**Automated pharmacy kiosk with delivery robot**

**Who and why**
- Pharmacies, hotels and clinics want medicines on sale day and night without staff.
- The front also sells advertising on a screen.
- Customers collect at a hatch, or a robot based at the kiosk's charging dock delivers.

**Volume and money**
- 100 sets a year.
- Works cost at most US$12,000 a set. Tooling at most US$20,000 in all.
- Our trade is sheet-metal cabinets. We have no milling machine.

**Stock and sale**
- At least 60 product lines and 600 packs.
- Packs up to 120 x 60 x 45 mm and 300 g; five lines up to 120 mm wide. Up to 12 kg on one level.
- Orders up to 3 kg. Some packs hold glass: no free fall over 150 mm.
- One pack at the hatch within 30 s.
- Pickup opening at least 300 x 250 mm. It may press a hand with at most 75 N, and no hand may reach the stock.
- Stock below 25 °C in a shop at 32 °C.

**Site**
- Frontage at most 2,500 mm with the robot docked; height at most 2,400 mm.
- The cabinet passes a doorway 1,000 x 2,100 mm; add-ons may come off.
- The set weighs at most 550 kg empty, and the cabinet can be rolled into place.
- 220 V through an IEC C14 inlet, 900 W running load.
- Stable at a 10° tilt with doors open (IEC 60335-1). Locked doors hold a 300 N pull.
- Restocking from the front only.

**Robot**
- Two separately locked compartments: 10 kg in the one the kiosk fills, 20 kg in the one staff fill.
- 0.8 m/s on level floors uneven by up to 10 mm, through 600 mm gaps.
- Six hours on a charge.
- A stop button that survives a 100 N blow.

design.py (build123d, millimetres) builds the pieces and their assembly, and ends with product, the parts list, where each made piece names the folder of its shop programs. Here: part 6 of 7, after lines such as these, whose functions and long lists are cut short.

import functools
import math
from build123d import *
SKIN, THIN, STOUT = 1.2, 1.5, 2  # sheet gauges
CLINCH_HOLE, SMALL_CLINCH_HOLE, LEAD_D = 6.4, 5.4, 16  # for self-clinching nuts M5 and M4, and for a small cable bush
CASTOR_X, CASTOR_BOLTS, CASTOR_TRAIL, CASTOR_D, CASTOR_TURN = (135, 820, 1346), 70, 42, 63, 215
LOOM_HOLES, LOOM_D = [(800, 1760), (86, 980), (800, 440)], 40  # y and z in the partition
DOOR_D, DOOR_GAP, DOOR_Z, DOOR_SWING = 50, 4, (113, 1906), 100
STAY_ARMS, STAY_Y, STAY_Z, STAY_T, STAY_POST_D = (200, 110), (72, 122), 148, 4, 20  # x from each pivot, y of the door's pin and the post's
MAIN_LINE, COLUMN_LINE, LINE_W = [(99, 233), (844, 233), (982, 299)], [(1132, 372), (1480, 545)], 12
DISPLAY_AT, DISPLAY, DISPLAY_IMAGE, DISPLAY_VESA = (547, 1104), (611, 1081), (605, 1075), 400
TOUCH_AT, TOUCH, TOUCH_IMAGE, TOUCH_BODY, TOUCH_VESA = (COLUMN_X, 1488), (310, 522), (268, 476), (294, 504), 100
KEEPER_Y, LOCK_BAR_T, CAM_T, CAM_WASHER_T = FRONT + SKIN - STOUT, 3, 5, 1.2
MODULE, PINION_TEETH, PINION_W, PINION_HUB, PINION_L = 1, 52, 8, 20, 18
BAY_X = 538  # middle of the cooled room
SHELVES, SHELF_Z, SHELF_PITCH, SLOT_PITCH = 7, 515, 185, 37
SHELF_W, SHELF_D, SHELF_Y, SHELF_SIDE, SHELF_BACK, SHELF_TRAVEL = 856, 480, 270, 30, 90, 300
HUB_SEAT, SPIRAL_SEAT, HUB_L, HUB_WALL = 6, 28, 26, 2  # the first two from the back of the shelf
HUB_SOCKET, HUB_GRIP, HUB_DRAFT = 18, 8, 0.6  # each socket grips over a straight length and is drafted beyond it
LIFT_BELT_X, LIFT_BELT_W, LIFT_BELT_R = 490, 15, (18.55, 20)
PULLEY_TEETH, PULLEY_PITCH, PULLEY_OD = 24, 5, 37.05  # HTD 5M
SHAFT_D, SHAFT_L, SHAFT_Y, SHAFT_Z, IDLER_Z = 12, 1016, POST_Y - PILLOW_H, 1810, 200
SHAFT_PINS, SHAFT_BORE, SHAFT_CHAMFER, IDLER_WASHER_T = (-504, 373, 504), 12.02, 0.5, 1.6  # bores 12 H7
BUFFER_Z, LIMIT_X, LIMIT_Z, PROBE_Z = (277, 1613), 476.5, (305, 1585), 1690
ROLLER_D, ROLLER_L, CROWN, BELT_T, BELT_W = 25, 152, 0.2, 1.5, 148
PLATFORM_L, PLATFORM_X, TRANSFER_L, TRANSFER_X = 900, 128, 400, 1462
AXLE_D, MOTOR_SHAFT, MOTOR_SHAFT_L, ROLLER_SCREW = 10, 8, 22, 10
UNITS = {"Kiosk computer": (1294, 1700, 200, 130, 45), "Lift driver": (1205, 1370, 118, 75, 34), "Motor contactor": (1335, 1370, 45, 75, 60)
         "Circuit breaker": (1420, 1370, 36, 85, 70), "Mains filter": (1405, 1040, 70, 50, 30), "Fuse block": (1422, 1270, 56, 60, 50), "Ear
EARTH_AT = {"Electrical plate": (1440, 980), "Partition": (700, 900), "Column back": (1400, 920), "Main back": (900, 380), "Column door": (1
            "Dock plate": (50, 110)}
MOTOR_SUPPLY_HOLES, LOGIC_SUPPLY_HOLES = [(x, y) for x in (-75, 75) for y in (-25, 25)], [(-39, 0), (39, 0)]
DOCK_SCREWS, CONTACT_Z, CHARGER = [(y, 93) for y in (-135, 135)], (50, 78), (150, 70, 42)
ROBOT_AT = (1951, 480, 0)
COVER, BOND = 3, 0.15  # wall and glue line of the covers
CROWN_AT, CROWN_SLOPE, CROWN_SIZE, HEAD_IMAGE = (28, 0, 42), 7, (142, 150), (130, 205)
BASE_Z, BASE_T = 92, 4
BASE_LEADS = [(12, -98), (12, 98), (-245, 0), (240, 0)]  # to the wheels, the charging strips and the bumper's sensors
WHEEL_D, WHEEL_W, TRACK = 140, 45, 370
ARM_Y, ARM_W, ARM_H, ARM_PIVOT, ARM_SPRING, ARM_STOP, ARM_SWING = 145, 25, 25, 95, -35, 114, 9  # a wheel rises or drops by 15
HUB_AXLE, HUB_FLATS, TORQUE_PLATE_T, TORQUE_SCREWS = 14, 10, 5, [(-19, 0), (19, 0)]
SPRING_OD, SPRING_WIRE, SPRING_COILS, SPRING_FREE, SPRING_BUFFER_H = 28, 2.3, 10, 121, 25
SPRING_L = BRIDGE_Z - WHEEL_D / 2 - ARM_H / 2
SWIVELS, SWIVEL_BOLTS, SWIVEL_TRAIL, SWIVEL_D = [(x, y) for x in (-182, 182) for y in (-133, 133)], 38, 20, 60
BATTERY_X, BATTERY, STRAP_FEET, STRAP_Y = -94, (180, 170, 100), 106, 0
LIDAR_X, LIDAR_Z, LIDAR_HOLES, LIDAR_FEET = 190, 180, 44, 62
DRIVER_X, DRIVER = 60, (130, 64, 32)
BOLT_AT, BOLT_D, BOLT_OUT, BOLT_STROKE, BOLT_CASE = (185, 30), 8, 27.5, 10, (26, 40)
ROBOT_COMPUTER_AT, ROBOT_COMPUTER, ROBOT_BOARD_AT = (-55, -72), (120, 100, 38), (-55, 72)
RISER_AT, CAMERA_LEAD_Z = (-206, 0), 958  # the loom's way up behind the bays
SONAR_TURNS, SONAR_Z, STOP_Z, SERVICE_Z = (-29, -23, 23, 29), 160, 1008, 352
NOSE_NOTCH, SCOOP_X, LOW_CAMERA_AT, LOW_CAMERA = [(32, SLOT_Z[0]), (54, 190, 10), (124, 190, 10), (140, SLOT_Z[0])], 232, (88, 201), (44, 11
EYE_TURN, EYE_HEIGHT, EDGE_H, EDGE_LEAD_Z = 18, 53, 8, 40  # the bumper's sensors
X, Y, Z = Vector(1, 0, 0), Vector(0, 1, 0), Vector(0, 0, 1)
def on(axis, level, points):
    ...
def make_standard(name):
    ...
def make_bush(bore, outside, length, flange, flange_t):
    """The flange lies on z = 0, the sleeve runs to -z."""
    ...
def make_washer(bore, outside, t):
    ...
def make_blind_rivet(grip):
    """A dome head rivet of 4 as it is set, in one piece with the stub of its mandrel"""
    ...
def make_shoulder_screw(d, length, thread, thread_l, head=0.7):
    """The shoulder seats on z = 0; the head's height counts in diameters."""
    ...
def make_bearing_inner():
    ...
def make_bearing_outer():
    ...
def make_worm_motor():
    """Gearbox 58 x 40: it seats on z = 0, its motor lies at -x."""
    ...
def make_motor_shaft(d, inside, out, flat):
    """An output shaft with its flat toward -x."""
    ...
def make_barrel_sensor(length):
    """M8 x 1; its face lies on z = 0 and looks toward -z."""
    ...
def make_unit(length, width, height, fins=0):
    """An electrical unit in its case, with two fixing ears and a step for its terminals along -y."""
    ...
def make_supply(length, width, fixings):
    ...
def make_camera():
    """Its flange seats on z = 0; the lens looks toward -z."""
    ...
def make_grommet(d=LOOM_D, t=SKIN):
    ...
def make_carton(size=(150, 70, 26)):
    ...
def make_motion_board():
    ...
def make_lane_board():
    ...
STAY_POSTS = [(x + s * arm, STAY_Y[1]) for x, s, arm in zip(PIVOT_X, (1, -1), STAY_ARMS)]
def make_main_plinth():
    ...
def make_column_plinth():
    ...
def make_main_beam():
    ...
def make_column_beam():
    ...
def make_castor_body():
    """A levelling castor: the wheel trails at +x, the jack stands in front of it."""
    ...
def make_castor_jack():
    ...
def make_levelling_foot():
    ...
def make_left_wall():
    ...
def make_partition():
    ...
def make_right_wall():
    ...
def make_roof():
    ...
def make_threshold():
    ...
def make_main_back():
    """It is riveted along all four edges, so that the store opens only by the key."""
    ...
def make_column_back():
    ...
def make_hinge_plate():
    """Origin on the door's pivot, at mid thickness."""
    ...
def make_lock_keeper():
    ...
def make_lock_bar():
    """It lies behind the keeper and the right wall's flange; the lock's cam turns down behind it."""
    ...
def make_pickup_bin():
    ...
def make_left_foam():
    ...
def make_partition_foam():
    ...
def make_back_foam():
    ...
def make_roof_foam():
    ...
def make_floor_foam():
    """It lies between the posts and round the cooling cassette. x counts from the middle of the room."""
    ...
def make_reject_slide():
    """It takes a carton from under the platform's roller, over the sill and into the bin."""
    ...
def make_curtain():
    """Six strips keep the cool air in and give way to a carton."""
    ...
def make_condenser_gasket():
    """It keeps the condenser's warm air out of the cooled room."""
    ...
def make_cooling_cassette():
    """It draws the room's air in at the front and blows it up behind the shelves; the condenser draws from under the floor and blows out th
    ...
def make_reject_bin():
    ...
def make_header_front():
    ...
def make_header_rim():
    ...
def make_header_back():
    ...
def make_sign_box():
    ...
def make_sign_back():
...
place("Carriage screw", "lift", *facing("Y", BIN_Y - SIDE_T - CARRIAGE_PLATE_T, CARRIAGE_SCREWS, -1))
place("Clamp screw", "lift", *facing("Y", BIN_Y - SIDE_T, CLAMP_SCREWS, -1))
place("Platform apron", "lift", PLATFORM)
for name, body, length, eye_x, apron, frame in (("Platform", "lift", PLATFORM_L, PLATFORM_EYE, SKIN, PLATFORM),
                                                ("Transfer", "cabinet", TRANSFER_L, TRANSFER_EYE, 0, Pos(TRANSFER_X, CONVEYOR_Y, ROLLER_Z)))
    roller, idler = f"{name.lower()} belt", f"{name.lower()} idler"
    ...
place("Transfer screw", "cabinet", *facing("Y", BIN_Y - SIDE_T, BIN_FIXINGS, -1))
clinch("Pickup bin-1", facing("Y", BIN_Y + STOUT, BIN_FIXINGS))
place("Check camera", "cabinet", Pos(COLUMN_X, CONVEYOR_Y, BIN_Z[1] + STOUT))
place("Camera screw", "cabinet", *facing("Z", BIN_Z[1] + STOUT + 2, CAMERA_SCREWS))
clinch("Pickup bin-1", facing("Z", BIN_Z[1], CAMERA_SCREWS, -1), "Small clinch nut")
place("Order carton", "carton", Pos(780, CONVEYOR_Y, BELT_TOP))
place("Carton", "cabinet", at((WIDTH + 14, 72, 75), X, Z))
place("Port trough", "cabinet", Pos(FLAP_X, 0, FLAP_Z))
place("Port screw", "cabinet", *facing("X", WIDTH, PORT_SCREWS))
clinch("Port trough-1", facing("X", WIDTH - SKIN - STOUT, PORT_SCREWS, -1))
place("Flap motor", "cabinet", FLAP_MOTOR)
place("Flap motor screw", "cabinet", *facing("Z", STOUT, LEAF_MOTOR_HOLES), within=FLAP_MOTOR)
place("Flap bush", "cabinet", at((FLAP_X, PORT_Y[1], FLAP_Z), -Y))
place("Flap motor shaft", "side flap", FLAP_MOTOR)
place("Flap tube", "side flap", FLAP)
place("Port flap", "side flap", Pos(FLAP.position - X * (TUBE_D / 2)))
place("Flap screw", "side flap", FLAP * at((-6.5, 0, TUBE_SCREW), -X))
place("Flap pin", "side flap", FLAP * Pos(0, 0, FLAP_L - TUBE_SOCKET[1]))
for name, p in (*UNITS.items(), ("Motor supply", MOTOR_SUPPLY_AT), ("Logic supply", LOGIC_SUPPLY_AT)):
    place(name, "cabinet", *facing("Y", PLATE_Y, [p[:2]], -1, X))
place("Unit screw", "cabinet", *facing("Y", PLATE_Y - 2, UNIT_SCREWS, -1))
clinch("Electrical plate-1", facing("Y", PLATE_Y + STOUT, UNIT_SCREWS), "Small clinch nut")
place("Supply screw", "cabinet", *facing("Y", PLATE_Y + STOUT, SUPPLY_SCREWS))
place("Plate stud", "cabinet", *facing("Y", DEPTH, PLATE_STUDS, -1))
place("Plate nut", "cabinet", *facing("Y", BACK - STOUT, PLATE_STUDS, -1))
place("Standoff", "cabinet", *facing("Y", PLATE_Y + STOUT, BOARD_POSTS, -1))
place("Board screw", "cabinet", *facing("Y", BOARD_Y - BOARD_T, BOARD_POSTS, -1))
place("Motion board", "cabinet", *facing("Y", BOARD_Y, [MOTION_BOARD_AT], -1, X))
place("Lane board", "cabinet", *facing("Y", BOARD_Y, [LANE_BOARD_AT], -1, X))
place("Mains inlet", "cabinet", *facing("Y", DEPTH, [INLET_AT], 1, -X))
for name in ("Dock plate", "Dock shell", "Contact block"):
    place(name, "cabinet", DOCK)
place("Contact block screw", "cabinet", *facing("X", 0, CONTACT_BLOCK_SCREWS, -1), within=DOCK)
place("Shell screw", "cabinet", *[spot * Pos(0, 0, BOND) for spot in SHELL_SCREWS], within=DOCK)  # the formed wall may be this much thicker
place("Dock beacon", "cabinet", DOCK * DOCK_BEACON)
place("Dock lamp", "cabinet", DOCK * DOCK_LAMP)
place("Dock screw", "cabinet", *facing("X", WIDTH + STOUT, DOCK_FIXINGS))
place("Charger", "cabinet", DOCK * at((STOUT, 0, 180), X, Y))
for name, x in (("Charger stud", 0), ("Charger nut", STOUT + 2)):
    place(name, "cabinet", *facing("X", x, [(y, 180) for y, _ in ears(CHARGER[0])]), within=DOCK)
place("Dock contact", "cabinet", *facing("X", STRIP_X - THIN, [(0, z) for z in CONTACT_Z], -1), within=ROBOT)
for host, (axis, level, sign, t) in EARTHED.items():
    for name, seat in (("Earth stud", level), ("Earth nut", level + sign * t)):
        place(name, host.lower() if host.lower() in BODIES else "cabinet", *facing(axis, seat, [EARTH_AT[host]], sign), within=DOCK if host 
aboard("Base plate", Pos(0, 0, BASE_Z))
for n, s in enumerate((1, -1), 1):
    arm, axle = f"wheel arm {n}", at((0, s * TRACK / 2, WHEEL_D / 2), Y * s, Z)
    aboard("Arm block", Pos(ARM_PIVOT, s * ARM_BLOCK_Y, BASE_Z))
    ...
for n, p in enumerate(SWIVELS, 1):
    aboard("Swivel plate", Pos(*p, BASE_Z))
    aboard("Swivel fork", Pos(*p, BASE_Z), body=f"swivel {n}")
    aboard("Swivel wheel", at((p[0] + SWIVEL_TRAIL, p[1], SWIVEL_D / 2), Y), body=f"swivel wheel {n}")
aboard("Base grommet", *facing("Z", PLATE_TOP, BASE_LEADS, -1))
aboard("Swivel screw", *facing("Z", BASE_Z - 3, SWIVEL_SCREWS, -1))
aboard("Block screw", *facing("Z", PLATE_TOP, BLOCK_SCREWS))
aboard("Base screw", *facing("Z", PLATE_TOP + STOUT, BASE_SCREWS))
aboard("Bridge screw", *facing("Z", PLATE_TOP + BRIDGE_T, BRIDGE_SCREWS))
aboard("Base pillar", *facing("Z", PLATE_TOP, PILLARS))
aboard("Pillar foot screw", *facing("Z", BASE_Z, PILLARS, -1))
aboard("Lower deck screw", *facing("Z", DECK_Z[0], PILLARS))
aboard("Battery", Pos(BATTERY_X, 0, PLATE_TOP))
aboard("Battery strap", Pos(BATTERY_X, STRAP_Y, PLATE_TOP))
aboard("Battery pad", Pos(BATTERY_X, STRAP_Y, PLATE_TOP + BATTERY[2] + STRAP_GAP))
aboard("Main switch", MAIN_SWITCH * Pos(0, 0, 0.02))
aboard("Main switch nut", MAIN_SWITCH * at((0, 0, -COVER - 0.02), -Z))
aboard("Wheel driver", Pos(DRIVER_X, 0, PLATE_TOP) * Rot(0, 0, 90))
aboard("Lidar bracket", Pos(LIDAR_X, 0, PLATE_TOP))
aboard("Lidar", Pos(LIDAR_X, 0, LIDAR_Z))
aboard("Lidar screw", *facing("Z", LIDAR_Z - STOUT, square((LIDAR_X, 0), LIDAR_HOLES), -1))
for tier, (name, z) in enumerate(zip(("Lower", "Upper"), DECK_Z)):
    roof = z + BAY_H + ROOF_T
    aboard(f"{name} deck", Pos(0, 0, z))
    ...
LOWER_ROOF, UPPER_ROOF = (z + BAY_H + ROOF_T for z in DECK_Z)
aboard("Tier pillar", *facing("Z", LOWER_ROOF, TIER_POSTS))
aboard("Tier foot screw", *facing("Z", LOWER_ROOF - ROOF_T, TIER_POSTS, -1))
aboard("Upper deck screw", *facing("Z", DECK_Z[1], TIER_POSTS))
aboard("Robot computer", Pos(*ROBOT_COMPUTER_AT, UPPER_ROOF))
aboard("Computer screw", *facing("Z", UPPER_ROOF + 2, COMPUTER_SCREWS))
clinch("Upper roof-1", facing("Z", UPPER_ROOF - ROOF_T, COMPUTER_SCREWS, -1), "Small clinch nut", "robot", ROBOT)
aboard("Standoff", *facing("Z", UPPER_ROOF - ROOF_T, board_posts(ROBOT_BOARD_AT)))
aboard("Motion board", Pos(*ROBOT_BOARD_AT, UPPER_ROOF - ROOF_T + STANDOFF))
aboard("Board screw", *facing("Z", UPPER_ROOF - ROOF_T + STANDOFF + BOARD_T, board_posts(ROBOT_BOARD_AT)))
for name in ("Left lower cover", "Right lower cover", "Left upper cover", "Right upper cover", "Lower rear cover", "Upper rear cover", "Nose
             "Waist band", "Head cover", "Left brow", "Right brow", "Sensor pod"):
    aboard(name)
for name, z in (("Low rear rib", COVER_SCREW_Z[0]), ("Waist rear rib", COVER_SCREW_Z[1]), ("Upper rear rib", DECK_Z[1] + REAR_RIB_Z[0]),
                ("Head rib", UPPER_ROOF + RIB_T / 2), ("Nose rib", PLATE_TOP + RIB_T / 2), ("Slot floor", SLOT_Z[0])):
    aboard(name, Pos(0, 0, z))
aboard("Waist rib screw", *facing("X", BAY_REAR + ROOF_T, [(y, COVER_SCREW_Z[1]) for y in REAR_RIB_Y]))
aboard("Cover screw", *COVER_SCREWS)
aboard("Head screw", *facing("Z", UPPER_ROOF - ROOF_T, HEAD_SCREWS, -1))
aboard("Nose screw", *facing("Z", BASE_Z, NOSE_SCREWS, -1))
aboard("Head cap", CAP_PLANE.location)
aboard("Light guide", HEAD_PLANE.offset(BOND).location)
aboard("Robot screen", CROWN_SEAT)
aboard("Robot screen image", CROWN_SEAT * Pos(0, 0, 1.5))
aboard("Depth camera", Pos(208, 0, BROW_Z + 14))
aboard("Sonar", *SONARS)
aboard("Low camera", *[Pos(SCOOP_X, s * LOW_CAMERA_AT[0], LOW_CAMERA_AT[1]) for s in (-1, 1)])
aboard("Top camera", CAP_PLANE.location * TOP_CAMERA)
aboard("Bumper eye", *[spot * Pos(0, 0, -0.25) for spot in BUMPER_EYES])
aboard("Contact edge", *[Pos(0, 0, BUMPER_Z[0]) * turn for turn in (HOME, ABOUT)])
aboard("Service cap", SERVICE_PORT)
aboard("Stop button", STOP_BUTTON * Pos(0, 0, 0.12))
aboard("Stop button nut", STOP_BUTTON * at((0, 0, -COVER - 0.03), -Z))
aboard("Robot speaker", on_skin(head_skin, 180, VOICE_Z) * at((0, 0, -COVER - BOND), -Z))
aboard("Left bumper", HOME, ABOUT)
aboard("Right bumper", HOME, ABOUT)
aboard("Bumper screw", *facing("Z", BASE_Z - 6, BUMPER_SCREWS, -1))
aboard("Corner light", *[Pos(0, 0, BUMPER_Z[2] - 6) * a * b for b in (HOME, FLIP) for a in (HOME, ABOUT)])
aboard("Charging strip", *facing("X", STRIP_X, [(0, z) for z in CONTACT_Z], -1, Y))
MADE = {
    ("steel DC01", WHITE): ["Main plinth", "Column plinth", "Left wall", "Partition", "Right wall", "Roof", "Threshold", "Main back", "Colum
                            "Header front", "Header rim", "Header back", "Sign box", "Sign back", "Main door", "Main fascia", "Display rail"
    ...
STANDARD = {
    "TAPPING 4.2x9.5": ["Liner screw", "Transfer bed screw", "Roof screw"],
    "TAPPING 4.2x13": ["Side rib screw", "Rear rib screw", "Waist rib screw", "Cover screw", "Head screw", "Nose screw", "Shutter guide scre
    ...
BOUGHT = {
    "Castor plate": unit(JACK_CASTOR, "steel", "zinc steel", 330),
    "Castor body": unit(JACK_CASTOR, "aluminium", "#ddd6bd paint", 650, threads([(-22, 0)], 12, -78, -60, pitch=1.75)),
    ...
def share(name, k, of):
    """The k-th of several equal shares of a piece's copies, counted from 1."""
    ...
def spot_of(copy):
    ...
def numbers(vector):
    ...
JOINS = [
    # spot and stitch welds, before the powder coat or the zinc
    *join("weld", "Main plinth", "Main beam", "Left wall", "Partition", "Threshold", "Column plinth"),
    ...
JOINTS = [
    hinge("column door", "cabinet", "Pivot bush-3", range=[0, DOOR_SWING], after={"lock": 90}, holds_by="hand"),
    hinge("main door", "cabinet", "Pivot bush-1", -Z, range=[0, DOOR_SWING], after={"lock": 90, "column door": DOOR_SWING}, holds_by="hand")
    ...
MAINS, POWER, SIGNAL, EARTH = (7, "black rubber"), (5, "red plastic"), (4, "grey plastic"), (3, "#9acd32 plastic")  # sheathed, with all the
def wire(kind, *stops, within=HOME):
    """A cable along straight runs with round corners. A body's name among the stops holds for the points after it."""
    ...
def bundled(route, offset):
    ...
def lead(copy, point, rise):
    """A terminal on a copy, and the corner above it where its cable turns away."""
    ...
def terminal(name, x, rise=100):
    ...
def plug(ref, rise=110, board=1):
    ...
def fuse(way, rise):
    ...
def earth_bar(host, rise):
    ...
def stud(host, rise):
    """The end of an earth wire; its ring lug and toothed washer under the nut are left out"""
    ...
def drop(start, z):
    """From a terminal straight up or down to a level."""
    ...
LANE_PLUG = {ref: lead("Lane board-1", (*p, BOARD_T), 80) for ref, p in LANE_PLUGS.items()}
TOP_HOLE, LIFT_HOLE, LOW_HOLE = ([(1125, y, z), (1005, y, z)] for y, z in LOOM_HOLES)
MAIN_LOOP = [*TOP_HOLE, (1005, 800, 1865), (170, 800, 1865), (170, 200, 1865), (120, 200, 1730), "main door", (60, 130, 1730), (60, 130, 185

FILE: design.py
wire(SIGNAL, *fuse(8, 190), *bundled(MAIN_LOOP, (-5, 5, -5)), (11, 25, MAIN_LEAD[1]), *on("Y", 25, [MAIN_LEAD]), *on("Y", 0, [MAIN_LEAD]))
wire(EARTH, *earth_bar("Main door", 195), *MAIN_LOOP, (16, 28, EARTH_AT["Main door"][1]), *stud("Main door", 32)[::-1])
wire(EARTH, *drop(earth_bar("Main back", 70), 450), *bundled(LOW_HOLE, (0, 8, 0)), (900, 808, 440), *stud("Main back", 42)[::-1])
TO_LIFT_MOTOR = [*TOP_HOLE, (1005, 800, 1835), (850, 800, 1835), (850, 75, 1835)]
for kind, x, side in ((MAINS, -45, 1), (POWER, -20, -1)):  # motor with brake, encoder
    wire(kind, *terminal("Lift driver", x, 120), *bundled(TO_LIFT_MOTOR[:-1], (15 * side, 12 * side, 0)), (850 + 15 * side, 75, 1835 + 8 * side),
         (933, 75, 1835 + 8 * side), (933, SHAFT_Y - 188, 1835 + 8 * side))
wire(SIGNAL, *plug("J7", 130), *bundled(TOP_HOLE, (25, 0, 12)), (1030, 800, 1850), (945, 800, 1850), (945, 400, 1850), (BAY_X + LIMIT_X, 400, 1850), *lead("Lift switch-2", (0, 0, 65), 124)[::-1])
wire((3, SIGNAL[1]), *terminal("Kiosk computer", -50, 130), *bundled(TOP_HOLE, (25, -9, 9)), (1030, 791, 1843), (938, 791, 1843), (938, 410, 1843), (1000, 410, 1843),
     *lead("Climate probe-1", (0, 0, 35), 85)[::-1])
wire(SIGNAL, *drop(plug("J8", 200), 480), *bundled(LOW_HOLE, (0, -8, 0)), (945, 792, 440), (945, 400, 440), *lead("Lift switch-1", (0, 0, 65), 124)[::-1])
wire(MAINS, *drop(terminal("Mains filter", 4, 85), 440), *LOW_HOLE, (850, 800, 440), (850, 800, 300), (800, 800, 300))
TRAVELLING_LOOP = [(1165, 600, LOOM_HOLES[1][1]), (1165, *LOOM_HOLES[1]), *bundled(LIFT_HOLE[1:], (15, 0, 0)), (1020, 82, 400), "lift", (900, 82, 400), (900, 82, 575)]
wire(POWER, *plug("J15", 210), *TRAVELLING_LOOP, (190, 82, 575), (190, 79, 470), (PLATFORM_X, 79, 470), (PLATFORM_X, 79, 501))
wire((3, SIGNAL[1]), *plug("J9", 210), *bundled(TRAVELLING_LOOP, (6, -6, 6)), (906, 69, 626), (976, 69, 626))
for n, z in enumerate(SHELF_LEVELS, 1):  # a loom for each shelf and leads from motor to motor; the bight behind the shelf is 650 long, hangs free and follows it out
    motors, x = share("Lane motor", n, SHELVES), 1040 - 8 * n
    wire(POWER, *LANE_PLUG[f"J{2 + n}"], *bundled(TOP_HOLE[:1], (0, 0, -10)), (x, 800, 1750), (x, 812, z - 62), (130, 812, z - 62), (130, 812, z - 20), (420, 812, z - 20),
         f"shelf {n}", (420, 812, z + 25), (100, 812, z + 25), (100, 816, z + 68), *lead(motors[0], (-8, 36, -52), -68)[::-1])
    for a, b in zip(motors, motors[1:]):
        wire(SIGNAL, f"shelf {n}", *lead(a, (8, 36, -52), -67), *lead(b, (-8, 36, -52), -67)[::-1])


# ---- robot
def on_board(*points):
    return [Vector(ROBOT_AT) + Vector(p) for p in points]


def riser(k):
    """One of the ways up behind the bays; k counts in eighths of a turn."""
    x, y = RISER_AT[0] + 8 * math.cos(k * math.pi / 4), 8 * math.sin(k * math.pi / 4)
    return on_board((x, y, 232), (x, y, 872), (x + 45, 3 * y, 905))


SOCKET = [lead("Battery-1", (x, 40, BATTERY[2] + 10), 136) for x in (-61, -54, -47, -40)]
wire(POWER, "robot", *SOCKET[0], *riser(2), *terminal("Robot computer", -48, 62)[::-1])
wire(POWER, "robot", *SOCKET[1], *riser(3), *plug("J1", 45, 2)[::-1])
wire((6, POWER[1]), "robot", *SOCKET[2], *on_board((-70, 20, 232)), *terminal("Wheel driver", 20, 136)[::-1])
wire((3, SIGNAL[1]), "robot", *lead("Main switch-1", (0, 0, -30), -59), *on_board((*RISER_AT, 226)), *lead("Battery-1", (-58, 33, BATTERY[2] + 10), 128)[::-1])
for y, z in zip((-2, 2), CONTACT_Z):
    wire((3, POWER[1]), "robot", *on_board((STRIP_X, 0, z), (-245, y, z), (-245, y, 190), (-200, 30 + y, 220)), *SOCKET[3][::-1])
for n, s in ((1, 1), (2, -1)):
    wire((6, MAINS[1]), "robot", *terminal("Wheel driver", s * 52, 60), *on_board((12, s * 98, 156)), f"wheel arm {n}", *on_board((11, s * 98, 70), (0, s * (TRACK / 2 + AXLE_END), 70)))
wire(SIGNAL, "robot", *terminal("Wheel driver", -10, 136), *riser(7), *terminal("Robot computer", -32, 62)[::-1])
wire(SIGNAL, "robot", *terminal("Wheel driver", 0, 136), *riser(0), *lead("Stop button-1", (-3, 0, -30), -55)[::-1])
wire(SIGNAL, "robot", *plug("J11", 45, 2), *lead("Stop button-1", (3, 0, -30), -70)[::-1])
wire(POWER, "robot", *on_board((LIDAR_X - 30, 6, 195), (135, 6, 195), (135, 6, 240), (-160, 6, 240)), *riser(6), *terminal("Robot computer", -16, 62)[::-1])
for n, turn in enumerate(SONAR_TURNS, 1):
    wire((3, SIGNAL[1]), "robot", *lead(f"Sonar-{n}", (0, 0, -16), -40), *on_board((130, 3.6 * turn, 175), (30, turn / 3, 185), (10, turn / 3, 222)), *riser(3.5 + n / 2), *plug(f"J{6 + n}", 45, 2)[::-1])
wire(SIGNAL, "robot", *terminal("Robot computer", 0, 70), *plug("J6", 60, 2)[::-1])
for n, (x, y) in enumerate(LEAF_AXES):
    end, inner = y - math.copysign(62, y), math.copysign(10, y)
    wire(SIGNAL, "robot", *on_board((x, end, LOWER_ROOF + 13), (x, inner, LOWER_ROOF + 13), (-130, inner, 574)), riser(1 + 4 * n)[0] + Z * 342, *riser(1 + 4 * n)[1:], *plug(f"J{2 + n}", 52, 2)[::-1])
    wire(SIGNAL, "robot", *on_board((x, end, UPPER_ROOF + 13), (x, 5 * inner, UPPER_ROOF + 13)), *plug(f"J{4 + n}", 40, 2)[::-1])
wire(POWER, "robot", *terminal("Robot computer", 24, 62), *on_board(*[Plane(HEAD_LEADS[0]).from_local_coords((0, 0, z)) for z in (-50, 28)]))
wire((3, SIGNAL[1]), "robot", *terminal("Robot computer", 44, 62), *on_board(*[Plane(HEAD_LEADS[1]).from_local_coords((0, 0, z)) for z in (-50, 14)], (168, 0, CAMERA_LEAD_Z), (208, 0, CAMERA_LEAD_Z)))
wire(SIGNAL, "robot", *terminal("Robot computer", -40, 62), *lead("Robot speaker-1", (0, 0, 18), 40)[::-1])
THIN_LEAD = (2, SIGNAL[1])
wire(THIN_LEAD, "robot", *terminal("Robot computer", 50, 62), *on_board(*[Plane(HEAD_LEADS[1]).from_local_coords((-6, 0, z)) for z in (-50, 12)]), *lead("Top camera-1", (0, 0, -22), -45)[::-1])
for n, s in ((1, -1), (2, 1)):
    wire(THIN_LEAD, "robot", *on_board(*[(x, s * LOW_CAMERA_AT[0], LOW_CAMERA_AT[1]) for x in (SCOOP_X - COVER - 10, 145)], (145, s * 3, 201), (145, s * 3, 234), (-160, s * 3, 234)),
         *riser(s), *terminal("Robot computer", 34 + 3 * s, 62)[::-1])
for n, (x, _), eyes, inward in ((1, BASE_LEADS[3], (1, 3), [(240, 0, 150), (20, 0, 150), (20, 0, 222)]), (2, BASE_LEADS[2], (2, 4), [(-245, 0, 200)])):
    s, first, second = math.copysign(1, x), *(lead(f"Bumper eye-{k}", (0, 0, -16), -45) for k in eyes)
    wire(THIN_LEAD, "robot", *first, *second[::-1])
    wire(THIN_LEAD, "robot", *bundled(first, (0, 0, 3)), *on_board((x - 14 * s, 0, 56), (x - 3 * s, 0, 75), *bundled(inward, (-3 * s, 0, 0))), *riser(4 * n - 4), *terminal("Robot computer", 6 * n, 62)[::-1])
    wire(THIN_LEAD, "robot", *on_board((-s * STRIP_X, 0, EDGE_LEAD_Z), (x + 3 * s, 0, EDGE_LEAD_Z), (x + 3 * s, 0, 156 if s > 0 else 215)), *terminal("Wheel driver", 4 * s, 60 if s > 0 else 125)[::-1])
for tier, up in ((0, [*on_board((-130, 0, 572), (*RISER_AT, 572), (*RISER_AT, 872), (-160, 0, 905))]), (1, [])):  # each bay's two bolts: their coils, and their switches in a row
    left, right = (f"Bolt case-{2 * tier + k}" for k in (1, 2))
    wire((3, SIGNAL[1]), "robot", *lead(right, (6, 0, BOLT_CASE[1]), 54), *lead(left, (-6, 0, BOLT_CASE[1]), 54)[::-1])
    for ref, y in (("J15", 2), ("J12", 5)):
        wire(THIN_LEAD, "robot", *lead(left, (y, 0, BOLT_CASE[1]), 54), *bundled(up, (0, y - 3.5, 0)), *plug(ref, 45, 2)[::-1])

if __name__ == "__main__":
    assembly = Compound(children=[
        *copies("Main plinth", make_main_plinth()),  # Main plinth
        *copies("Column plinth", make_column_plinth()),  # Column plinth
        *copies("Left wall", make_left_wall()),  # Left wall
        *copies("Partition", make_partition()),  # Partition
        *copies("Right wall", make_right_wall()),  # Right wall
        *copies("Roof", make_roof()),  # Roof
        *copies("Pickup bin", make_pickup_bin()),  # Pickup bin
        *copies("Reject slide", make_reject_slide()),  # Reject slide
        *copies("Header front", make_header_front()),  # Header front
        *copies("Header rim", make_header_rim()),  # Header rim
        *copies("Sign box", make_sign_box()),  # Sign box
        *copies("Main sign face", make_main_sign_face()),  # Main sign face
        *copies("Main beam", make_main_beam()),  # Main beam
        *copies("Column beam", make_column_beam()),  # Column beam
        *copies("Main back", make_main_back()),  # Main back
        *copies("Column back", make_column_back()),  # Column back
        *copies("Electrical plate", make_electrical_plate()),  # Electrical plate
        *copies("Threshold", make_threshold()),  # Threshold
        *copies("Hinge plate", make_hinge_plate()),  # Hinge plate
        *copies("Lock keeper", make_lock_keeper()),  # Lock keeper
        *copies("Lock bar", make_lock_bar()),  # Lock bar
        *copies("Curtain", make_curtain()),  # Curtain
        *copies("Condenser gasket", make_condenser_gasket()),  # Condenser gasket
        *copies("Back rivet", make_blind_rivet(2 * SKIN)),  # Back rivet
        *copies("Plinth rivet", make_blind_rivet(SKIN + STOUT)),  # Plinth rivet
        *copies("Left foam", make_left_foam()),  # Left foam
        *copies("Partition foam", make_partition_foam()),  # Partition foam
        *copies("Back foam", make_back_foam()),  # Back foam
        *copies("Roof foam", make_roof_foam()),  # Roof foam
        *copies("Floor foam", make_floor_foam()),  # Floor foam
        *copies("Grommet", make_grommet()),  # Grommet
        *copies("Small grommet", make_grommet(LEAD_D)),  # Small grommet
        *copies("Clinch nut", make_standard("CLINCH M5")),  # Clinch nut
        *copies("Cooling cassette", make_cooling_cassette()),  # Cooling cassette
        *copies("Cooler screw", make_standard("ISO7380 M5x8")),  # Cooler screw
        *copies("Reject bin", make_reject_bin()),  # Reject bin
        *copies("Levelling foot", make_levelling_foot()),  # Levelling foot
        *copies("Foot nut", make_standard("ISO4035 M16")),  # Foot nut
        *copies("Castor plate", make_castor_plate(CASTOR_BOLTS, 9, 5)),  # Castor plate
        *copies("Castor bolt", make_standard("ISO4762 M8x12")),  # Castor bolt
        *copies("Castor body", make_castor_body()),  # Castor body
        *copies("Castor jack", make_castor_jack()),  # Castor jack
        *copies("Castor wheel", make_castor_wheel(CASTOR_D, 30)),  # Castor wheel
        *copies("Header back", make_header_back()),  # Header back
        *copies("Sign back", make_sign_back()),  # Sign back
        *copies("Small sign face", make_small_sign_face()),  # Small sign face
        *copies("Sign lamp", make_sign_lamp()),  # Sign lamp
        *copies("Header screw", make_standard("ISO7380 M5x6")),  # Header screw
        *copies("Pivot block", make_pivot_block()),  # Pivot block
        *copies("Pivot bush", make_bush(10, 16, 8, 22, 3)),  # Pivot bush
        *copies("Lower pivot", make_shoulder_screw(10, 16, 8, 11, 0.38)),  # Lower pivot
        *copies("Upper pivot", make_shoulder_screw(10, 12, 8, 11, 0.38)),  # Upper pivot
        *copies("Stay lug", make_stay_lug()),  # Stay lug
        *copies("Stay pin", make_shoulder_screw(10, 5, 8, 8, 0.38)),  # Stay pin
        *copies("Main stay", make_main_stay()),  # Main stay
        *copies("Stay post", make_stay_post()),  # Stay post
        *copies("Stay post screw", make_standard("ISO4762 M8x20")),  # Stay post screw
        *copies("Column stay", make_column_stay()),  # Column stay
        *copies("Stay channel", make_stay_channel()),  # Stay channel
        *copies("Main door", make_main_door()),  # Main door
        *copies("Main fascia", make_main_fascia()),  # Main fascia
        *copies("Main line lamp", light_line(MAIN_LINE, LED_T)),  # Main line lamp
        *copies("Main light line", make_main_light_line()),  # Main light line
        *copies("Display rail", make_display_rail()),  # Display rail
        *copies("Door stiffener", make_door_stiffener()),  # Door stiffener
        *copies("Door liner", make_door_liner()),  # Door liner
        *copies("Lower door foam", make_lower_door_foam()),  # Lower door foam
        *copies("Middle door foam", make_middle_door_foam()),  # Middle door foam
        *copies("Upper door foam", make_upper_door_foam()),  # Upper door foam
        *copies("Liner screw", make_standard("TAPPING 4.2x9.5")),  # Liner screw
        *copies("Liner cleat", make_liner_cleat()),  # Liner cleat
        *copies("Door tongue", make_door_tongue()),  # Door tongue
        *copies("Upright gasket", make_upright_gasket()),  # Upright gasket
        *copies("Level gasket", make_level_gasket()),  # Level gasket
        *copies("Pinhole camera", make_pinhole_camera()),  # Pinhole camera
        *copies("Display", make_display(DISPLAY, DISPLAY, DISPLAY_VESA, 6)),  # Display
        *copies("Display image", make_image(DISPLAY_IMAGE)),  # Display image
        *copies("Display screw", make_standard("ISO7380 M6x12")),  # Display screw
        *copies("Touchscreen", make_display(TOUCH, TOUCH_BODY, TOUCH_VESA, 4)),  # Touchscreen
        *copies("Touchscreen image", make_image(TOUCH_IMAGE)),  # Touchscreen image
        *copies("Touchscreen screw", make_standard("ISO7380 M4x10")),  # Touchscreen screw
        *copies("Column door", make_column_door()),  # Column door
        *copies("Column fascia", make_column_fascia()),  # Column fascia
        *copies("Column line lamp", light_line(COLUMN_LINE, LED_T)),  # Column line lamp
        *copies("Column light line", make_column_light_line()),  # Column light line
        *copies("Ring lamp", light_ring(LED_T)),  # Ring lamp

        *copies("Light ring", make_light_ring()),  # Light ring
        *copies("Reader window", make_reader_window()),  # Reader window
        *copies("Scanner recess", make_scanner_recess()),  # Scanner recess
        *copies("Screen bracket", make_screen_bracket()),  # Screen bracket
        *copies("Speaker", make_speaker()),  # Speaker
        *copies("Speaker stud", make_standard("STUD M4x10")),  # Speaker stud
        *copies("Speaker nut", make_standard("ISO4032 M4")),  # Speaker nut
        *copies("Lock case", make_lock_case()),  # Lock case
        *copies("Lock nut", make_ring_nut(22, 27)),  # Lock nut
        *copies("Lock handle", make_lock_handle()),  # Lock handle
        *copies("Lock keys", make_lock_keys()),  # Lock keys
        *copies("Lock cam", make_lock_cam()),  # Lock cam
        *copies("Cam washer", make_washer(5.3, 15, CAM_WASHER_T)),  # Cam washer
        *copies("Cam screw", make_standard("ISO7380 M5x8")),  # Cam screw
        *copies("Left hatch guide", make_left_hatch_guide()),  # Left hatch guide
        *copies("Right hatch guide", make_right_hatch_guide()),  # Right hatch guide
        *copies("Guide stud", make_standard("STUD M4x30")),  # Guide stud
        *copies("Guide nut", make_standard("ISO4032 M4")),  # Guide nut
        *copies("Hatch carrier", make_hatch_carrier()),  # Hatch carrier
        *copies("Switch plate", make_switch_plate()),  # Switch plate
        *copies("Hatch motor bracket", make_hatch_motor_bracket()),  # Hatch motor bracket
        *copies("Hatch motor", make_worm_motor()),  # Hatch motor
        *copies("Hatch motor screw", make_standard("ISO7380 M4x8")),  # Hatch motor screw
        *copies("Hatch motor shaft", make_motor_shaft(MOTOR_SHAFT, 20, MOTOR_SHAFT_L, 1)),  # Hatch motor shaft
        *copies("Hatch pinion", make_hatch_pinion()),  # Hatch pinion
        *copies("Pinion screw", make_standard("ISO4026 M4x6")),  # Pinion screw
        *copies("Hatch panel", make_hatch_panel()),  # Hatch panel
        *copies("Hatch rack", make_hatch_rack()),  # Hatch rack
        *copies("Rack screw", make_standard("ISO7380 M3x12")),  # Rack screw
        *copies("Light curtain", make_light_curtain()),  # Light curtain
        *copies("Light curtain stud", make_standard("STUD M4x10")),  # Light curtain stud
        *copies("Light curtain nut", make_standard("ISO4032 M4")),  # Light curtain nut
        *copies("Shutter bracket", make_shutter_bracket()),  # Shutter bracket
        *copies("Shutter guide", make_shutter_guide()),  # Shutter guide
        *copies("Shutter guide screw", make_standard("TAPPING 4.2x13")),  # Shutter guide screw
        *copies("Rack pad", make_rack_pad()),  # Rack pad
        *copies("Rack pad stud", make_standard("STUD M4x12")),  # Rack pad stud
        *copies("Rack pad nut", make_standard("ISO4032 M4")),  # Rack pad nut
        *copies("Shutter", make_shutter()),  # Shutter
        *copies("Shutter rack", make_shutter_rack()),  # Shutter rack
        *copies("Shutter rack screw", make_standard("ISO7380 M3x6")),  # Shutter rack screw
        *copies("Shutter motor", make_worm_motor()),  # Shutter motor
        *copies("Shutter motor screw", make_standard("ISO7380 M4x8")),  # Shutter motor screw
        *copies("Shutter motor shaft", make_motor_shaft(MOTOR_SHAFT, 20, MOTOR_SHAFT_L, 1)),  # Shutter motor shaft
        *copies("Hatch switch", make_barrel_sensor(30)),  # Hatch switch
        *copies("Hatch switch nut", make_standard("ISO4035 M8x1")),  # Hatch switch nut
        *copies("Door switch", make_barrel_sensor(30)),  # Door switch
        *copies("Door switch nut", make_standard("ISO4035 M8x1")),  # Door switch nut
        *copies("Lift switch", make_barrel_sensor(60)),  # Lift switch
        *copies("Lift switch nut", make_standard("ISO4035 M8x1")),  # Lift switch nut
        *copies("Climate probe", make_barrel_sensor(30)),  # Climate probe
        *copies("Probe nut", make_standard("ISO4035 M8x1")),  # Probe nut
        *copies("Sensor lock nut", make_ring_nut(8, 11, 2.5)),  # Sensor lock nut
        *copies("Left lift post", make_left_lift_post()),  # Left lift post
        *copies("Right lift post", make_right_lift_post()),  # Right lift post
        *copies("Upright", make_upright()),  # Upright
        *copies("Left runner", make_left_runner()),  # Left runner
        *copies("Right runner", make_right_runner()),  # Right runner
        *copies("Shelf magnet", make_shelf_magnet()),  # Shelf magnet
        *copies("Magnet nut", make_standard("ISO4032 M4")),  # Magnet nut
        *copies("Shelf stop", make_standard("ISO7380 M4x10")),  # Shelf stop
        *copies("Post screw", make_standard("ISO7380 M5x8")),  # Post screw
        *copies("Runner screw", make_standard("ISO4762 M5x10")),  # Runner screw
        *copies("Runner nut", make_standard("ISO4032 M5")),  # Runner nut
        *copies("Shelf", make_shelf()),  # Shelf
        *copies("Divider", make_divider()),  # Divider
        *copies("Lane motor", make_lane_motor()),  # Lane motor
        *copies("Lane motor shaft", make_motor_shaft(MOTOR_SHAFT, 15, HUB_SEAT + HUB_SOCKET, 1)),  # Lane motor shaft
        *copies("Lane hub", make_lane_hub()),  # Lane hub
        *copies("Coarse spiral", make_coarse_spiral()),  # Coarse spiral
        *copies("Fine spiral", make_fine_spiral()),  # Fine spiral
        *copies("Lift rail", make_lift_rail()),  # Lift rail
        *copies("Rail screw", make_standard("ISO4762 M4x16")),  # Rail screw
        *copies("Nut bar", make_nut_bar()),  # Nut bar
        *copies("Buffer", make_buffer()),  # Buffer
        *copies("Pillow block", make_pillow_block()),  # Pillow block
        *copies("Pillow ring", make_pillow_ring()),  # Pillow ring
        *copies("Ring screw", make_standard("ISO4026 M5x8")),  # Ring screw
        *copies("Pillow washer", make_washer(10.5, 20, 2)),  # Pillow washer
        *copies("Pillow bolt", make_standard("ISO4762 M10x30")),  # Pillow bolt
        *copies("Pillow nut", make_standard("ISO4032 M10")),  # Pillow nut
        *copies("Lift pulley", make_lift_pulley()),  # Lift pulley
        *copies("Lift belt", make_belt(SHAFT_Z - IDLER_Z, *LIFT_BELT_R, LIFT_BELT_W)),  # Lift belt
        *copies("Lift idler", make_lift_idler()),  # Lift idler
        *copies("Idler bracket", make_idler_bracket()),  # Idler bracket
        *copies("Idler pin", make_shoulder_screw(8, 20, 6, 11)),  # Idler pin
        *copies("Idler washer", make_washer(6.4, 12, IDLER_WASHER_T)),  # Idler washer
        *copies("Idler nut", make_standard("ISO4032 M6")),  # Idler nut
        *copies("Tension screw", make_standard("ISO7380 M5x8")),  # Tension screw
        *copies("Lift carriage", make_lift_carriage()),  # Lift carriage
        *copies("Carriage spacer", make_carriage_spacer()),  # Carriage spacer
        *copies("Carriage plate", make_carriage_plate()),  # Carriage plate
        *copies("Belt pad", make_belt_pad()),  # Belt pad
        *copies("Belt clamp", make_belt_clamp()),  # Belt clamp
        *copies("Lift shaft", make_lift_shaft()),  # Lift shaft
        *copies("Shaft pin", make_standard("ISO2338 4x20")),  # Shaft pin
        *copies("Lift motor", make_lift_motor()),  # Lift motor
        *copies("Lift motor sleeve", make_lift_motor_sleeve()),  # Lift motor sleeve
        *copies("Lift motor plate", make_lift_motor_plate()),  # Lift motor plate
        *copies("Gearbox screw", make_standard("ISO7380 M5x12")),  # Gearbox screw
        *copies("Motor plate screw", make_standard("ISO7380 M5x12")),  # Motor plate screw
        *copies("Carriage screw", make_standard("ISO4762 M4x45")),  # Carriage screw
        *copies("Clamp screw", make_standard("ISO4762 M4x20")),  # Clamp screw
        *copies("Platform fence", make_platform_fence()),  # Platform fence
        *copies("Platform beam", make_platform_beam()),  # Platform beam
        *copies("Platform bed", make_platform_bed()),  # Platform bed
        *copies("Platform apron", make_platform_apron()),  # Platform apron
        *copies("Platform belt", make_belt(PLATFORM_L, ROLLER_D / 2, ROLLER_D / 2 + BELT_T, BELT_W)),  # Platform belt
        *copies("Platform bed screw", make_standard("TAPPING 4.2x13")),  # Platform bed screw
        *copies("Axle screw", make_standard("ISO7380 M4x12")),  # Axle screw
        *copies("Belt motor", make_worm_motor()),  # Belt motor
        *copies("Belt motor screw", make_standard("ISO10642 M4x10")),  # Belt motor screw
        *copies("Belt motor shaft", make_motor_shaft(MOTOR_SHAFT, 20, MOTOR_SHAFT_L, 1)),  # Belt motor shaft
        *copies("Drive roller", make_drive_roller()),  # Drive roller
        *copies("Roller screw", make_standard("ISO4026 M4x8")),  # Roller screw
        *copies("Idler roller", make_idler_roller()),  # Idler roller
        *copies("Idler axle", make_idler_axle()),  # Idler axle
        *copies("Bearing inner", make_bearing_inner()),  # Bearing inner
        *copies("Bearing outer", make_bearing_outer()),  # Bearing outer
        *copies("Belt eye", make_barrel_sensor(30)),  # Belt eye
        *copies("Belt eye nut", make_standard("ISO4035 M8x1")),  # Belt eye nut
        *copies("Transfer fence", make_transfer_fence()),  # Transfer fence
        *copies("Transfer beam", make_transfer_beam()),  # Transfer beam
        *copies("Transfer bed", make_transfer_bed()),  # Transfer bed
        *copies("Transfer belt", make_belt(TRANSFER_L, ROLLER_D / 2, ROLLER_D / 2 + BELT_T, BELT_W)),  # Transfer belt
        *copies("Transfer bed screw", make_standard("TAPPING 4.2x9.5")),  # Transfer bed screw
        *copies("Transfer screw", make_standard("ISO7380 M5x12")),  # Transfer screw
        *copies("Check camera", make_camera()),  # Check camera
        *copies("Camera screw", make_standard("ISO7380 M4x6")),  # Camera screw
        *copies("Small clinch nut", make_standard("CLINCH M4")),  # Small clinch nut
        *copies("Order carton", make_carton((120, 65, 22))),  # Order carton
        *copies("Carton", make_carton()),  # Carton
        *copies("Port trough", make_port_trough()),  # Port trough
        *copies("Port screw", make_standard("ISO7380 M5x6")),  # Port screw
        *copies("Flap motor", make_leaf_motor()),  # Flap motor
        *copies("Flap motor screw", make_standard("ISO7380 M3x6")),  # Flap motor screw
        *copies("Flap bush", make_bush(6, 8, 6, 12, 1)),  # Flap bush
        *copies("Flap motor shaft", make_motor_shaft(6, 15, 16, 0.5)),  # Flap motor shaft
        *copies("Flap tube", make_flap_tube()),  # Flap tube
        *copies("Port flap", make_port_flap()),  # Port flap
        *copies("Flap screw", make_standard("ISO4026 M3x4")),  # Flap screw
        *copies("Flap pin", make_standard("ISO2338 6x20")),  # Flap pin
        *copies("Kiosk computer", make_unit(*UNITS["Kiosk computer"][2:], 11)),  # Kiosk computer
        *copies("Lift driver", make_unit(*UNITS["Lift driver"][2:], 11)),  # Lift driver
        *copies("Motor contactor", make_unit(*UNITS["Motor contactor"][2:])),  # Motor contactor
        *copies("Circuit breaker", make_unit(*UNITS["Circuit breaker"][2:])),  # Circuit breaker
        *copies("Mains filter", make_unit(*UNITS["Mains filter"][2:])),  # Mains filter
        *copies("Fuse block", make_unit(*UNITS["Fuse block"][2:])),  # Fuse block
        *copies("Earth bar", make_unit(*UNITS["Earth bar"][2:])),  # Earth bar
        *copies("Motor supply", make_supply(215, 115, MOTOR_SUPPLY_HOLES)),  # Motor supply
        *copies("Logic supply", make_supply(159, 97, LOGIC_SUPPLY_HOLES)),  # Logic supply
        *copies("Unit screw", make_standard("ISO7380 M4x6")),  # Unit screw
        *copies("Supply screw", make_standard("ISO7380 M4x6")),  # Supply screw
        *copies("Plate stud", make_standard("STUD M4x10")),  # Plate stud
        *copies("Plate nut", make_standard("ISO4032 M4")),  # Plate nut
        *copies("Standoff", make_standard("STANDOFF M3x10")),  # Standoff
        *copies("Board screw", make_standard("ISO7380 M3x6")),  # Board screw
        *copies("Motion board", make_motion_board()),  # Motion board
        *copies("Lane board", make_lane_board()),  # Lane board
        *copies("Mains inlet", make_mains_inlet()),  # Mains inlet
        *copies("Dock plate", make_dock_plate()),  # Dock plate
        *copies("Dock shell", make_dock_shell()),  # Dock shell
        *copies("Shell screw", make_standard("TAPPING 4.2x13")),  # Shell screw
        *copies("Contact block", make_contact_block()),  # Contact block
        *copies("Contact block screw", make_standard("TAPPING 4.2x13")),  # Contact block screw
        *copies("Dock screw", make_standard("ISO7380 M5x8")),  # Dock screw
        *copies("Charger", make_unit(*CHARGER, 9)),  # Charger
        *copies("Charger stud", make_standard("STUD M4x10")),  # Charger stud
        *copies("Charger nut", make_standard("ISO4032 M4")),  # Charger nut
        *copies("Dock contact", make_dock_contact()),  # Dock contact
        *copies("Dock beacon", make_panel_eye()),  # Dock beacon
        *copies("Dock lamp", make_panel_eye()),  # Dock lamp
        *copies("Earth stud", make_standard("STUD M4x10")),  # Earth stud
        *copies("Earth nut", make_standard("ISO4032 M4")),  # Earth nut
        *copies("Base plate", make_base_plate()),  # Base plate
        *copies("Arm block", make_arm_block()),  # Arm block
        *copies("Arm pin", make_shoulder_screw(10, 30, 8, 13)),  # Arm pin
        *copies("Wheel arm", make_wheel_arm()),  # Wheel arm
        *copies("Arm bush", make_bush(10, 13, 10, 16, 2.4)),  # Arm bush
        *copies("Hub stator", make_hub_stator()),  # Hub stator
        *copies("Torque plate", make_torque_plate()),  # Torque plate
        *copies("Torque screw", make_standard("ISO4762 M5x16")),  # Torque screw
        *copies("Axle nut", make_ring_nut(HUB_AXLE, 21, 7)),  # Axle nut
        *copies("Drop stop", make_standard("ISO4762 M6x12")),  # Drop stop
        *copies("Spring buffer", make_buffer(SPRING_BUFFER_H)),  # Spring buffer
        *copies("Wheel spring", make_wheel_spring()),  # Wheel spring
        *copies("Spring bridge", make_spring_bridge()),  # Spring bridge
        *copies("Hub rotor", make_hub_rotor()),  # Hub rotor
        *copies("Hub tyre", make_hub_tyre()),  # Hub tyre
        *copies("Swivel plate", make_castor_plate(SWIVEL_BOLTS, 5.5, 3)),  # Swivel plate
        *copies("Swivel fork", make_swivel_fork()),  # Swivel fork
        *copies("Swivel wheel", make_castor_wheel(SWIVEL_D, 22)),  # Swivel wheel
        *copies("Base grommet", make_grommet(LEAD_D, BASE_T)),  # Base grommet
        *copies("Swivel screw", make_standard("ISO7380 M5x8")),  # Swivel screw
        *copies("Block screw", make_standard("ISO7380 M6x16")),  # Block screw
        *copies("Base screw", make_standard("ISO7380 M4x6")),  # Base screw
        *copies("Bridge screw", make_standard("ISO7380 M4x8")),  # Bridge screw
        *copies("Base pillar", make_base_pillar()),  # Base pillar
        *copies("Pillar foot screw", make_standard("ISO7380 M6x16")),  # Pillar foot screw
        *copies("Lower deck screw", make_standard("ISO7380 M6x16")),  # Lower deck screw
        *copies("Battery", make_battery()),  # Battery
        *copies("Battery strap", make_battery_strap()),  # Battery strap
        *copies("Battery pad", make_battery_pad()),  # Battery pad
        *copies("Main switch", make_main_switch()),  # Main switch
        *copies("Main switch nut", make_ring_nut(16, 19)),  # Main switch nut
        *copies("Wheel driver", make_unit(*DRIVER, 9)),  # Wheel driver
        *copies("Lidar bracket", make_lidar_bracket()),  # Lidar bracket
        *copies("Lidar", make_lidar()),  # Lidar
        *copies("Lidar screw", make_standard("ISO7380 M3x6")),  # Lidar screw
        *copies("Lower deck", make_lower_deck()),  # Lower deck
        *copies("Bay liner", make_bay_liner()),  # Bay liner
        *copies("Lower roof", make_lower_roof()),  # Lower roof
        *copies("Bay screw", make_standard("ISO7380 M4x6")),  # Bay screw
        *copies("Roof screw", make_standard("TAPPING 4.2x9.5")),  # Roof screw
        *copies("Lower side rib", make_lower_side_rib()),  # Lower side rib
        *copies("Rear rib screw", make_standard("TAPPING 4.2x13")),  # Rear rib screw
        *copies("Side rib screw", make_standard("TAPPING 4.2x13")),  # Side rib screw
        *copies("Leaf bush", make_bush(6, 8, 6, 12, 1)),  # Leaf bush
        *copies("Leaf motor", make_leaf_motor()),  # Leaf motor
        *copies("Bolt case", make_bolt_case()),  # Bolt case
        *copies("Leaf bolt", make_leaf_bolt()),  # Leaf bolt
        *copies("Bolt screw", make_standard("ISO7380 M4x6")),  # Bolt screw
        *copies("Leaf motor screw", make_standard("ISO7380 M3x8")),  # Leaf motor screw
        *copies("Left lower leaf", make_left_lower_leaf()),  # Left lower leaf
        *copies("Leaf motor shaft", make_motor_shaft(6, 15, 16, 0.5)),  # Leaf motor shaft
        *copies("Leaf tube", make_leaf_tube()),  # Leaf tube
        *copies("Leaf pin", make_standard("ISO2338 6x20")),  # Leaf pin
        *copies("Tube screw", make_standard("ISO4026 M3x4")),  # Tube screw
        *copies("Leaf arm A", make_leaf_arm_a()),  # Leaf arm A
        *copies("Cross pin", make_washer(2.4, 4, CROSS_PIN_L)),  # Cross pin
        *copies("Leaf arm B", make_leaf_arm_b()),  # Leaf arm B
        *copies("Right lower leaf", make_right_lower_leaf()),  # Right lower leaf
        *copies("Upper deck", make_upper_deck()),  # Upper deck
        *copies("Upper roof", make_upper_roof()),  # Upper roof
        *copies("Upper side rib", make_upper_side_rib()),  # Upper side rib
        *copies("Left upper leaf", make_left_upper_leaf()),  # Left upper leaf
        *copies("Leaf arm C", make_leaf_arm_c()),  # Leaf arm C
        *copies("Leaf arm D", make_leaf_arm_d()),  # Leaf arm D
        *copies("Right upper leaf", make_right_upper_leaf()),  # Right upper leaf
        *copies("Tier pillar", make_tier_pillar()),  # Tier pillar
        *copies("Tier foot screw", make_standard("ISO7380 M6x16")),  # Tier foot screw
        *copies("Upper deck screw", make_standard("ISO7380 M6x16")),  # Upper deck screw
        *copies("Robot computer", make_unit(*ROBOT_COMPUTER, 9)),  # Robot computer
        *copies("Computer screw", make_standard("ISO7380 M4x8")),  # Computer screw
        *copies("Left lower cover", make_left_lower_cover()),  # Left lower cover
        *copies("Right lower cover", make_right_lower_cover()),  # Right lower cover
        *copies("Left upper cover", make_left_upper_cover()),  # Left upper cover
        *copies("Right upper cover", make_right_upper_cover()),  # Right upper cover
        *copies("Lower rear cover", make_lower_rear_cover()),  # Lower rear cover
        *copies("Upper rear cover", make_upper_rear_cover()),  # Upper rear cover
        *copies("Nose cover", make_nose_cover()),  # Nose cover
        *copies("Camera scoop", make_camera_scoop()),  # Camera scoop
        *copies("Waist band", make_waist_band()),  # Waist band
        *copies("Head cover", make_head_cover()),  # Head cover
        *copies("Left brow", make_left_brow()),  # Left brow
        *copies("Right brow", make_right_brow()),  # Right brow
        *copies("Sensor pod", make_sensor_pod()),  # Sensor pod
        *copies("Low rear rib", make_low_rear_rib()),  # Low rear rib
        *copies("Waist rear rib", make_waist_rear_rib()),  # Waist rear rib
        *copies("Upper rear rib", make_upper_rear_rib()),  # Upper rear rib
        *copies("Head rib", make_head_rib()),  # Head rib
        *copies("Nose rib", make_nose_rib()),  # Nose rib
        *copies("Slot floor", make_slot_floor()),  # Slot floor
        *copies("Waist rib screw", make_standard("TAPPING 4.2x13")),  # Waist rib screw
        *copies("Cover screw", make_standard("TAPPING 4.2x13")),  # Cover screw
        *copies("Head screw", make_standard("TAPPING 4.2x13")),  # Head screw
        *copies("Nose screw", make_standard("TAPPING 4.2x13")),  # Nose screw
        *copies("Head cap", make_head_cap()),  # Head cap
        *copies("Light guide", make_light_guide()),  # Light guide
        *copies("Robot screen", make_robot_screen()),  # Robot screen
        *copies("Robot screen image", make_image(HEAD_IMAGE)),  # Robot screen image
        *copies("Depth camera", make_depth_camera()),  # Depth camera
        *copies("Sonar", make_panel_eye()),  # Sonar
        *copies("Low camera", make_low_camera()),  # Low camera
        *copies("Top camera", make_top_camera()),  # Top camera
        *copies("Bumper eye", make_panel_eye()),  # Bumper eye
        *copies("Contact edge", make_contact_edge()),  # Contact edge
        *copies("Service cap", make_service_cap()),  # Service cap
        *copies("Stop button", make_stop_button()),  # Stop button
        *copies("Stop button nut", make_ring_nut(16, 19)),  # Stop button nut
        *copies("Robot speaker", make_robot_speaker()),  # Robot speaker
        *copies("Left bumper", make_left_bumper()),  # Left bumper
        *copies("Right bumper", make_right_bumper()),  # Right bumper
        *copies("Bumper screw", make_standard("ISO10642 M4x10")),  # Bumper screw
        *copies("Corner light", make_corner_light()),  # Corner light
        *copies("Charging strip", make_charging_strip()),  # Charging strip
    ])
    product = {
        "name": "Smart pharmacy kiosk with delivery robot",
        "yearly": 100,
        "pieces": {**{name: {"folder": name.lower().replace(" ", "_"), "material": material, "finish": finish} for (material, finish), names in MADE.items() for name in names},
                   **{name: {"bought": size} for size, names in STANDARD.items() for name in names}, **BOUGHT},

        "bodies": BODIES,
        "joins": JOINS,
        "joints": JOINTS,
        "stops": [{"joint": f"{name.lower()} door", "at": DOOR_SWING, "between": [f"{name} stay-1", f"Stay pin-{2 * n}"]} for n, name in ((1, "Main"), (2, "Column"))]
        + [{"joint": f"shelf {n}", "at": end, "between": [f"Shelf-{n}", f"{name}-{2 * n}"]} for n in range(1, SHELVES + 1) for end, name in ((0, "Shelf magnet"), (SHELF_TRAVEL, "Shelf stop"))]
        + [{"joint": f"wheel arm {n}", "at": end, "between": pair} for n in (1, 2)
           for end, pair in ((-ARM_SWING, [f"Drop stop-{n}", "Base plate-1"]), (ARM_SWING, share("Spring buffer", n, 2)))],
        "loops": [{"between": [body, "cabinet"], "type": "slot", "at": [*post, STAY_Z], "axis": [0, 0, 1], "along": [0, 1, 0]} for body, post in zip(("main stay", "column stay"), STAY_POSTS)],
        "couples": [
            {"follows": "hatch pinion", "drive": "hatch", "ratio": 360 / (math.pi * MODULE * PINION_TEETH), "between": ["Hatch pinion-1", "Hatch rack-1"]},
            {"follows": "shutter pinion", "drive": "shutter", "ratio": -360 / (math.pi * MODULE * PINION_TEETH), "between": ["Hatch pinion-2", "Shutter rack-1"]},
            {"follows": "lift shaft", "drive": "lift", "ratio": -360 / (PULLEY_TEETH * PULLEY_PITCH), "between": ["Lift pulley-2", "Belt clamp-2"], "belt": "Lift belt-2"},
            *[{"follows": f"lift idler {n}", "drive": "lift shaft", "between": [f"Lift idler-{n}", f"Lift pulley-{n}"], "belt": f"Lift belt-{n}"} for n in (1, 2)],
            *[{"follows": f"{name.lower()} idler", "drive": f"{name.lower()} belt", "between": [f"Idler roller-{n}", f"Drive roller-{n}"], "belt": f"{name} belt-1"}
              for n, name in ((1, "Platform"), (2, "Transfer"))],
        ],
        "springs": [{"copy": f"Wheel spring-{n}", "from": [f"wheel arm {n}", numbers(spot_of(f"Wheel spring-{n}").origin)],
                     "to": ["robot", numbers(spot_of(f"Wheel spring-{n}").origin + Z * SPRING_L)]} for n in (1, 2)],
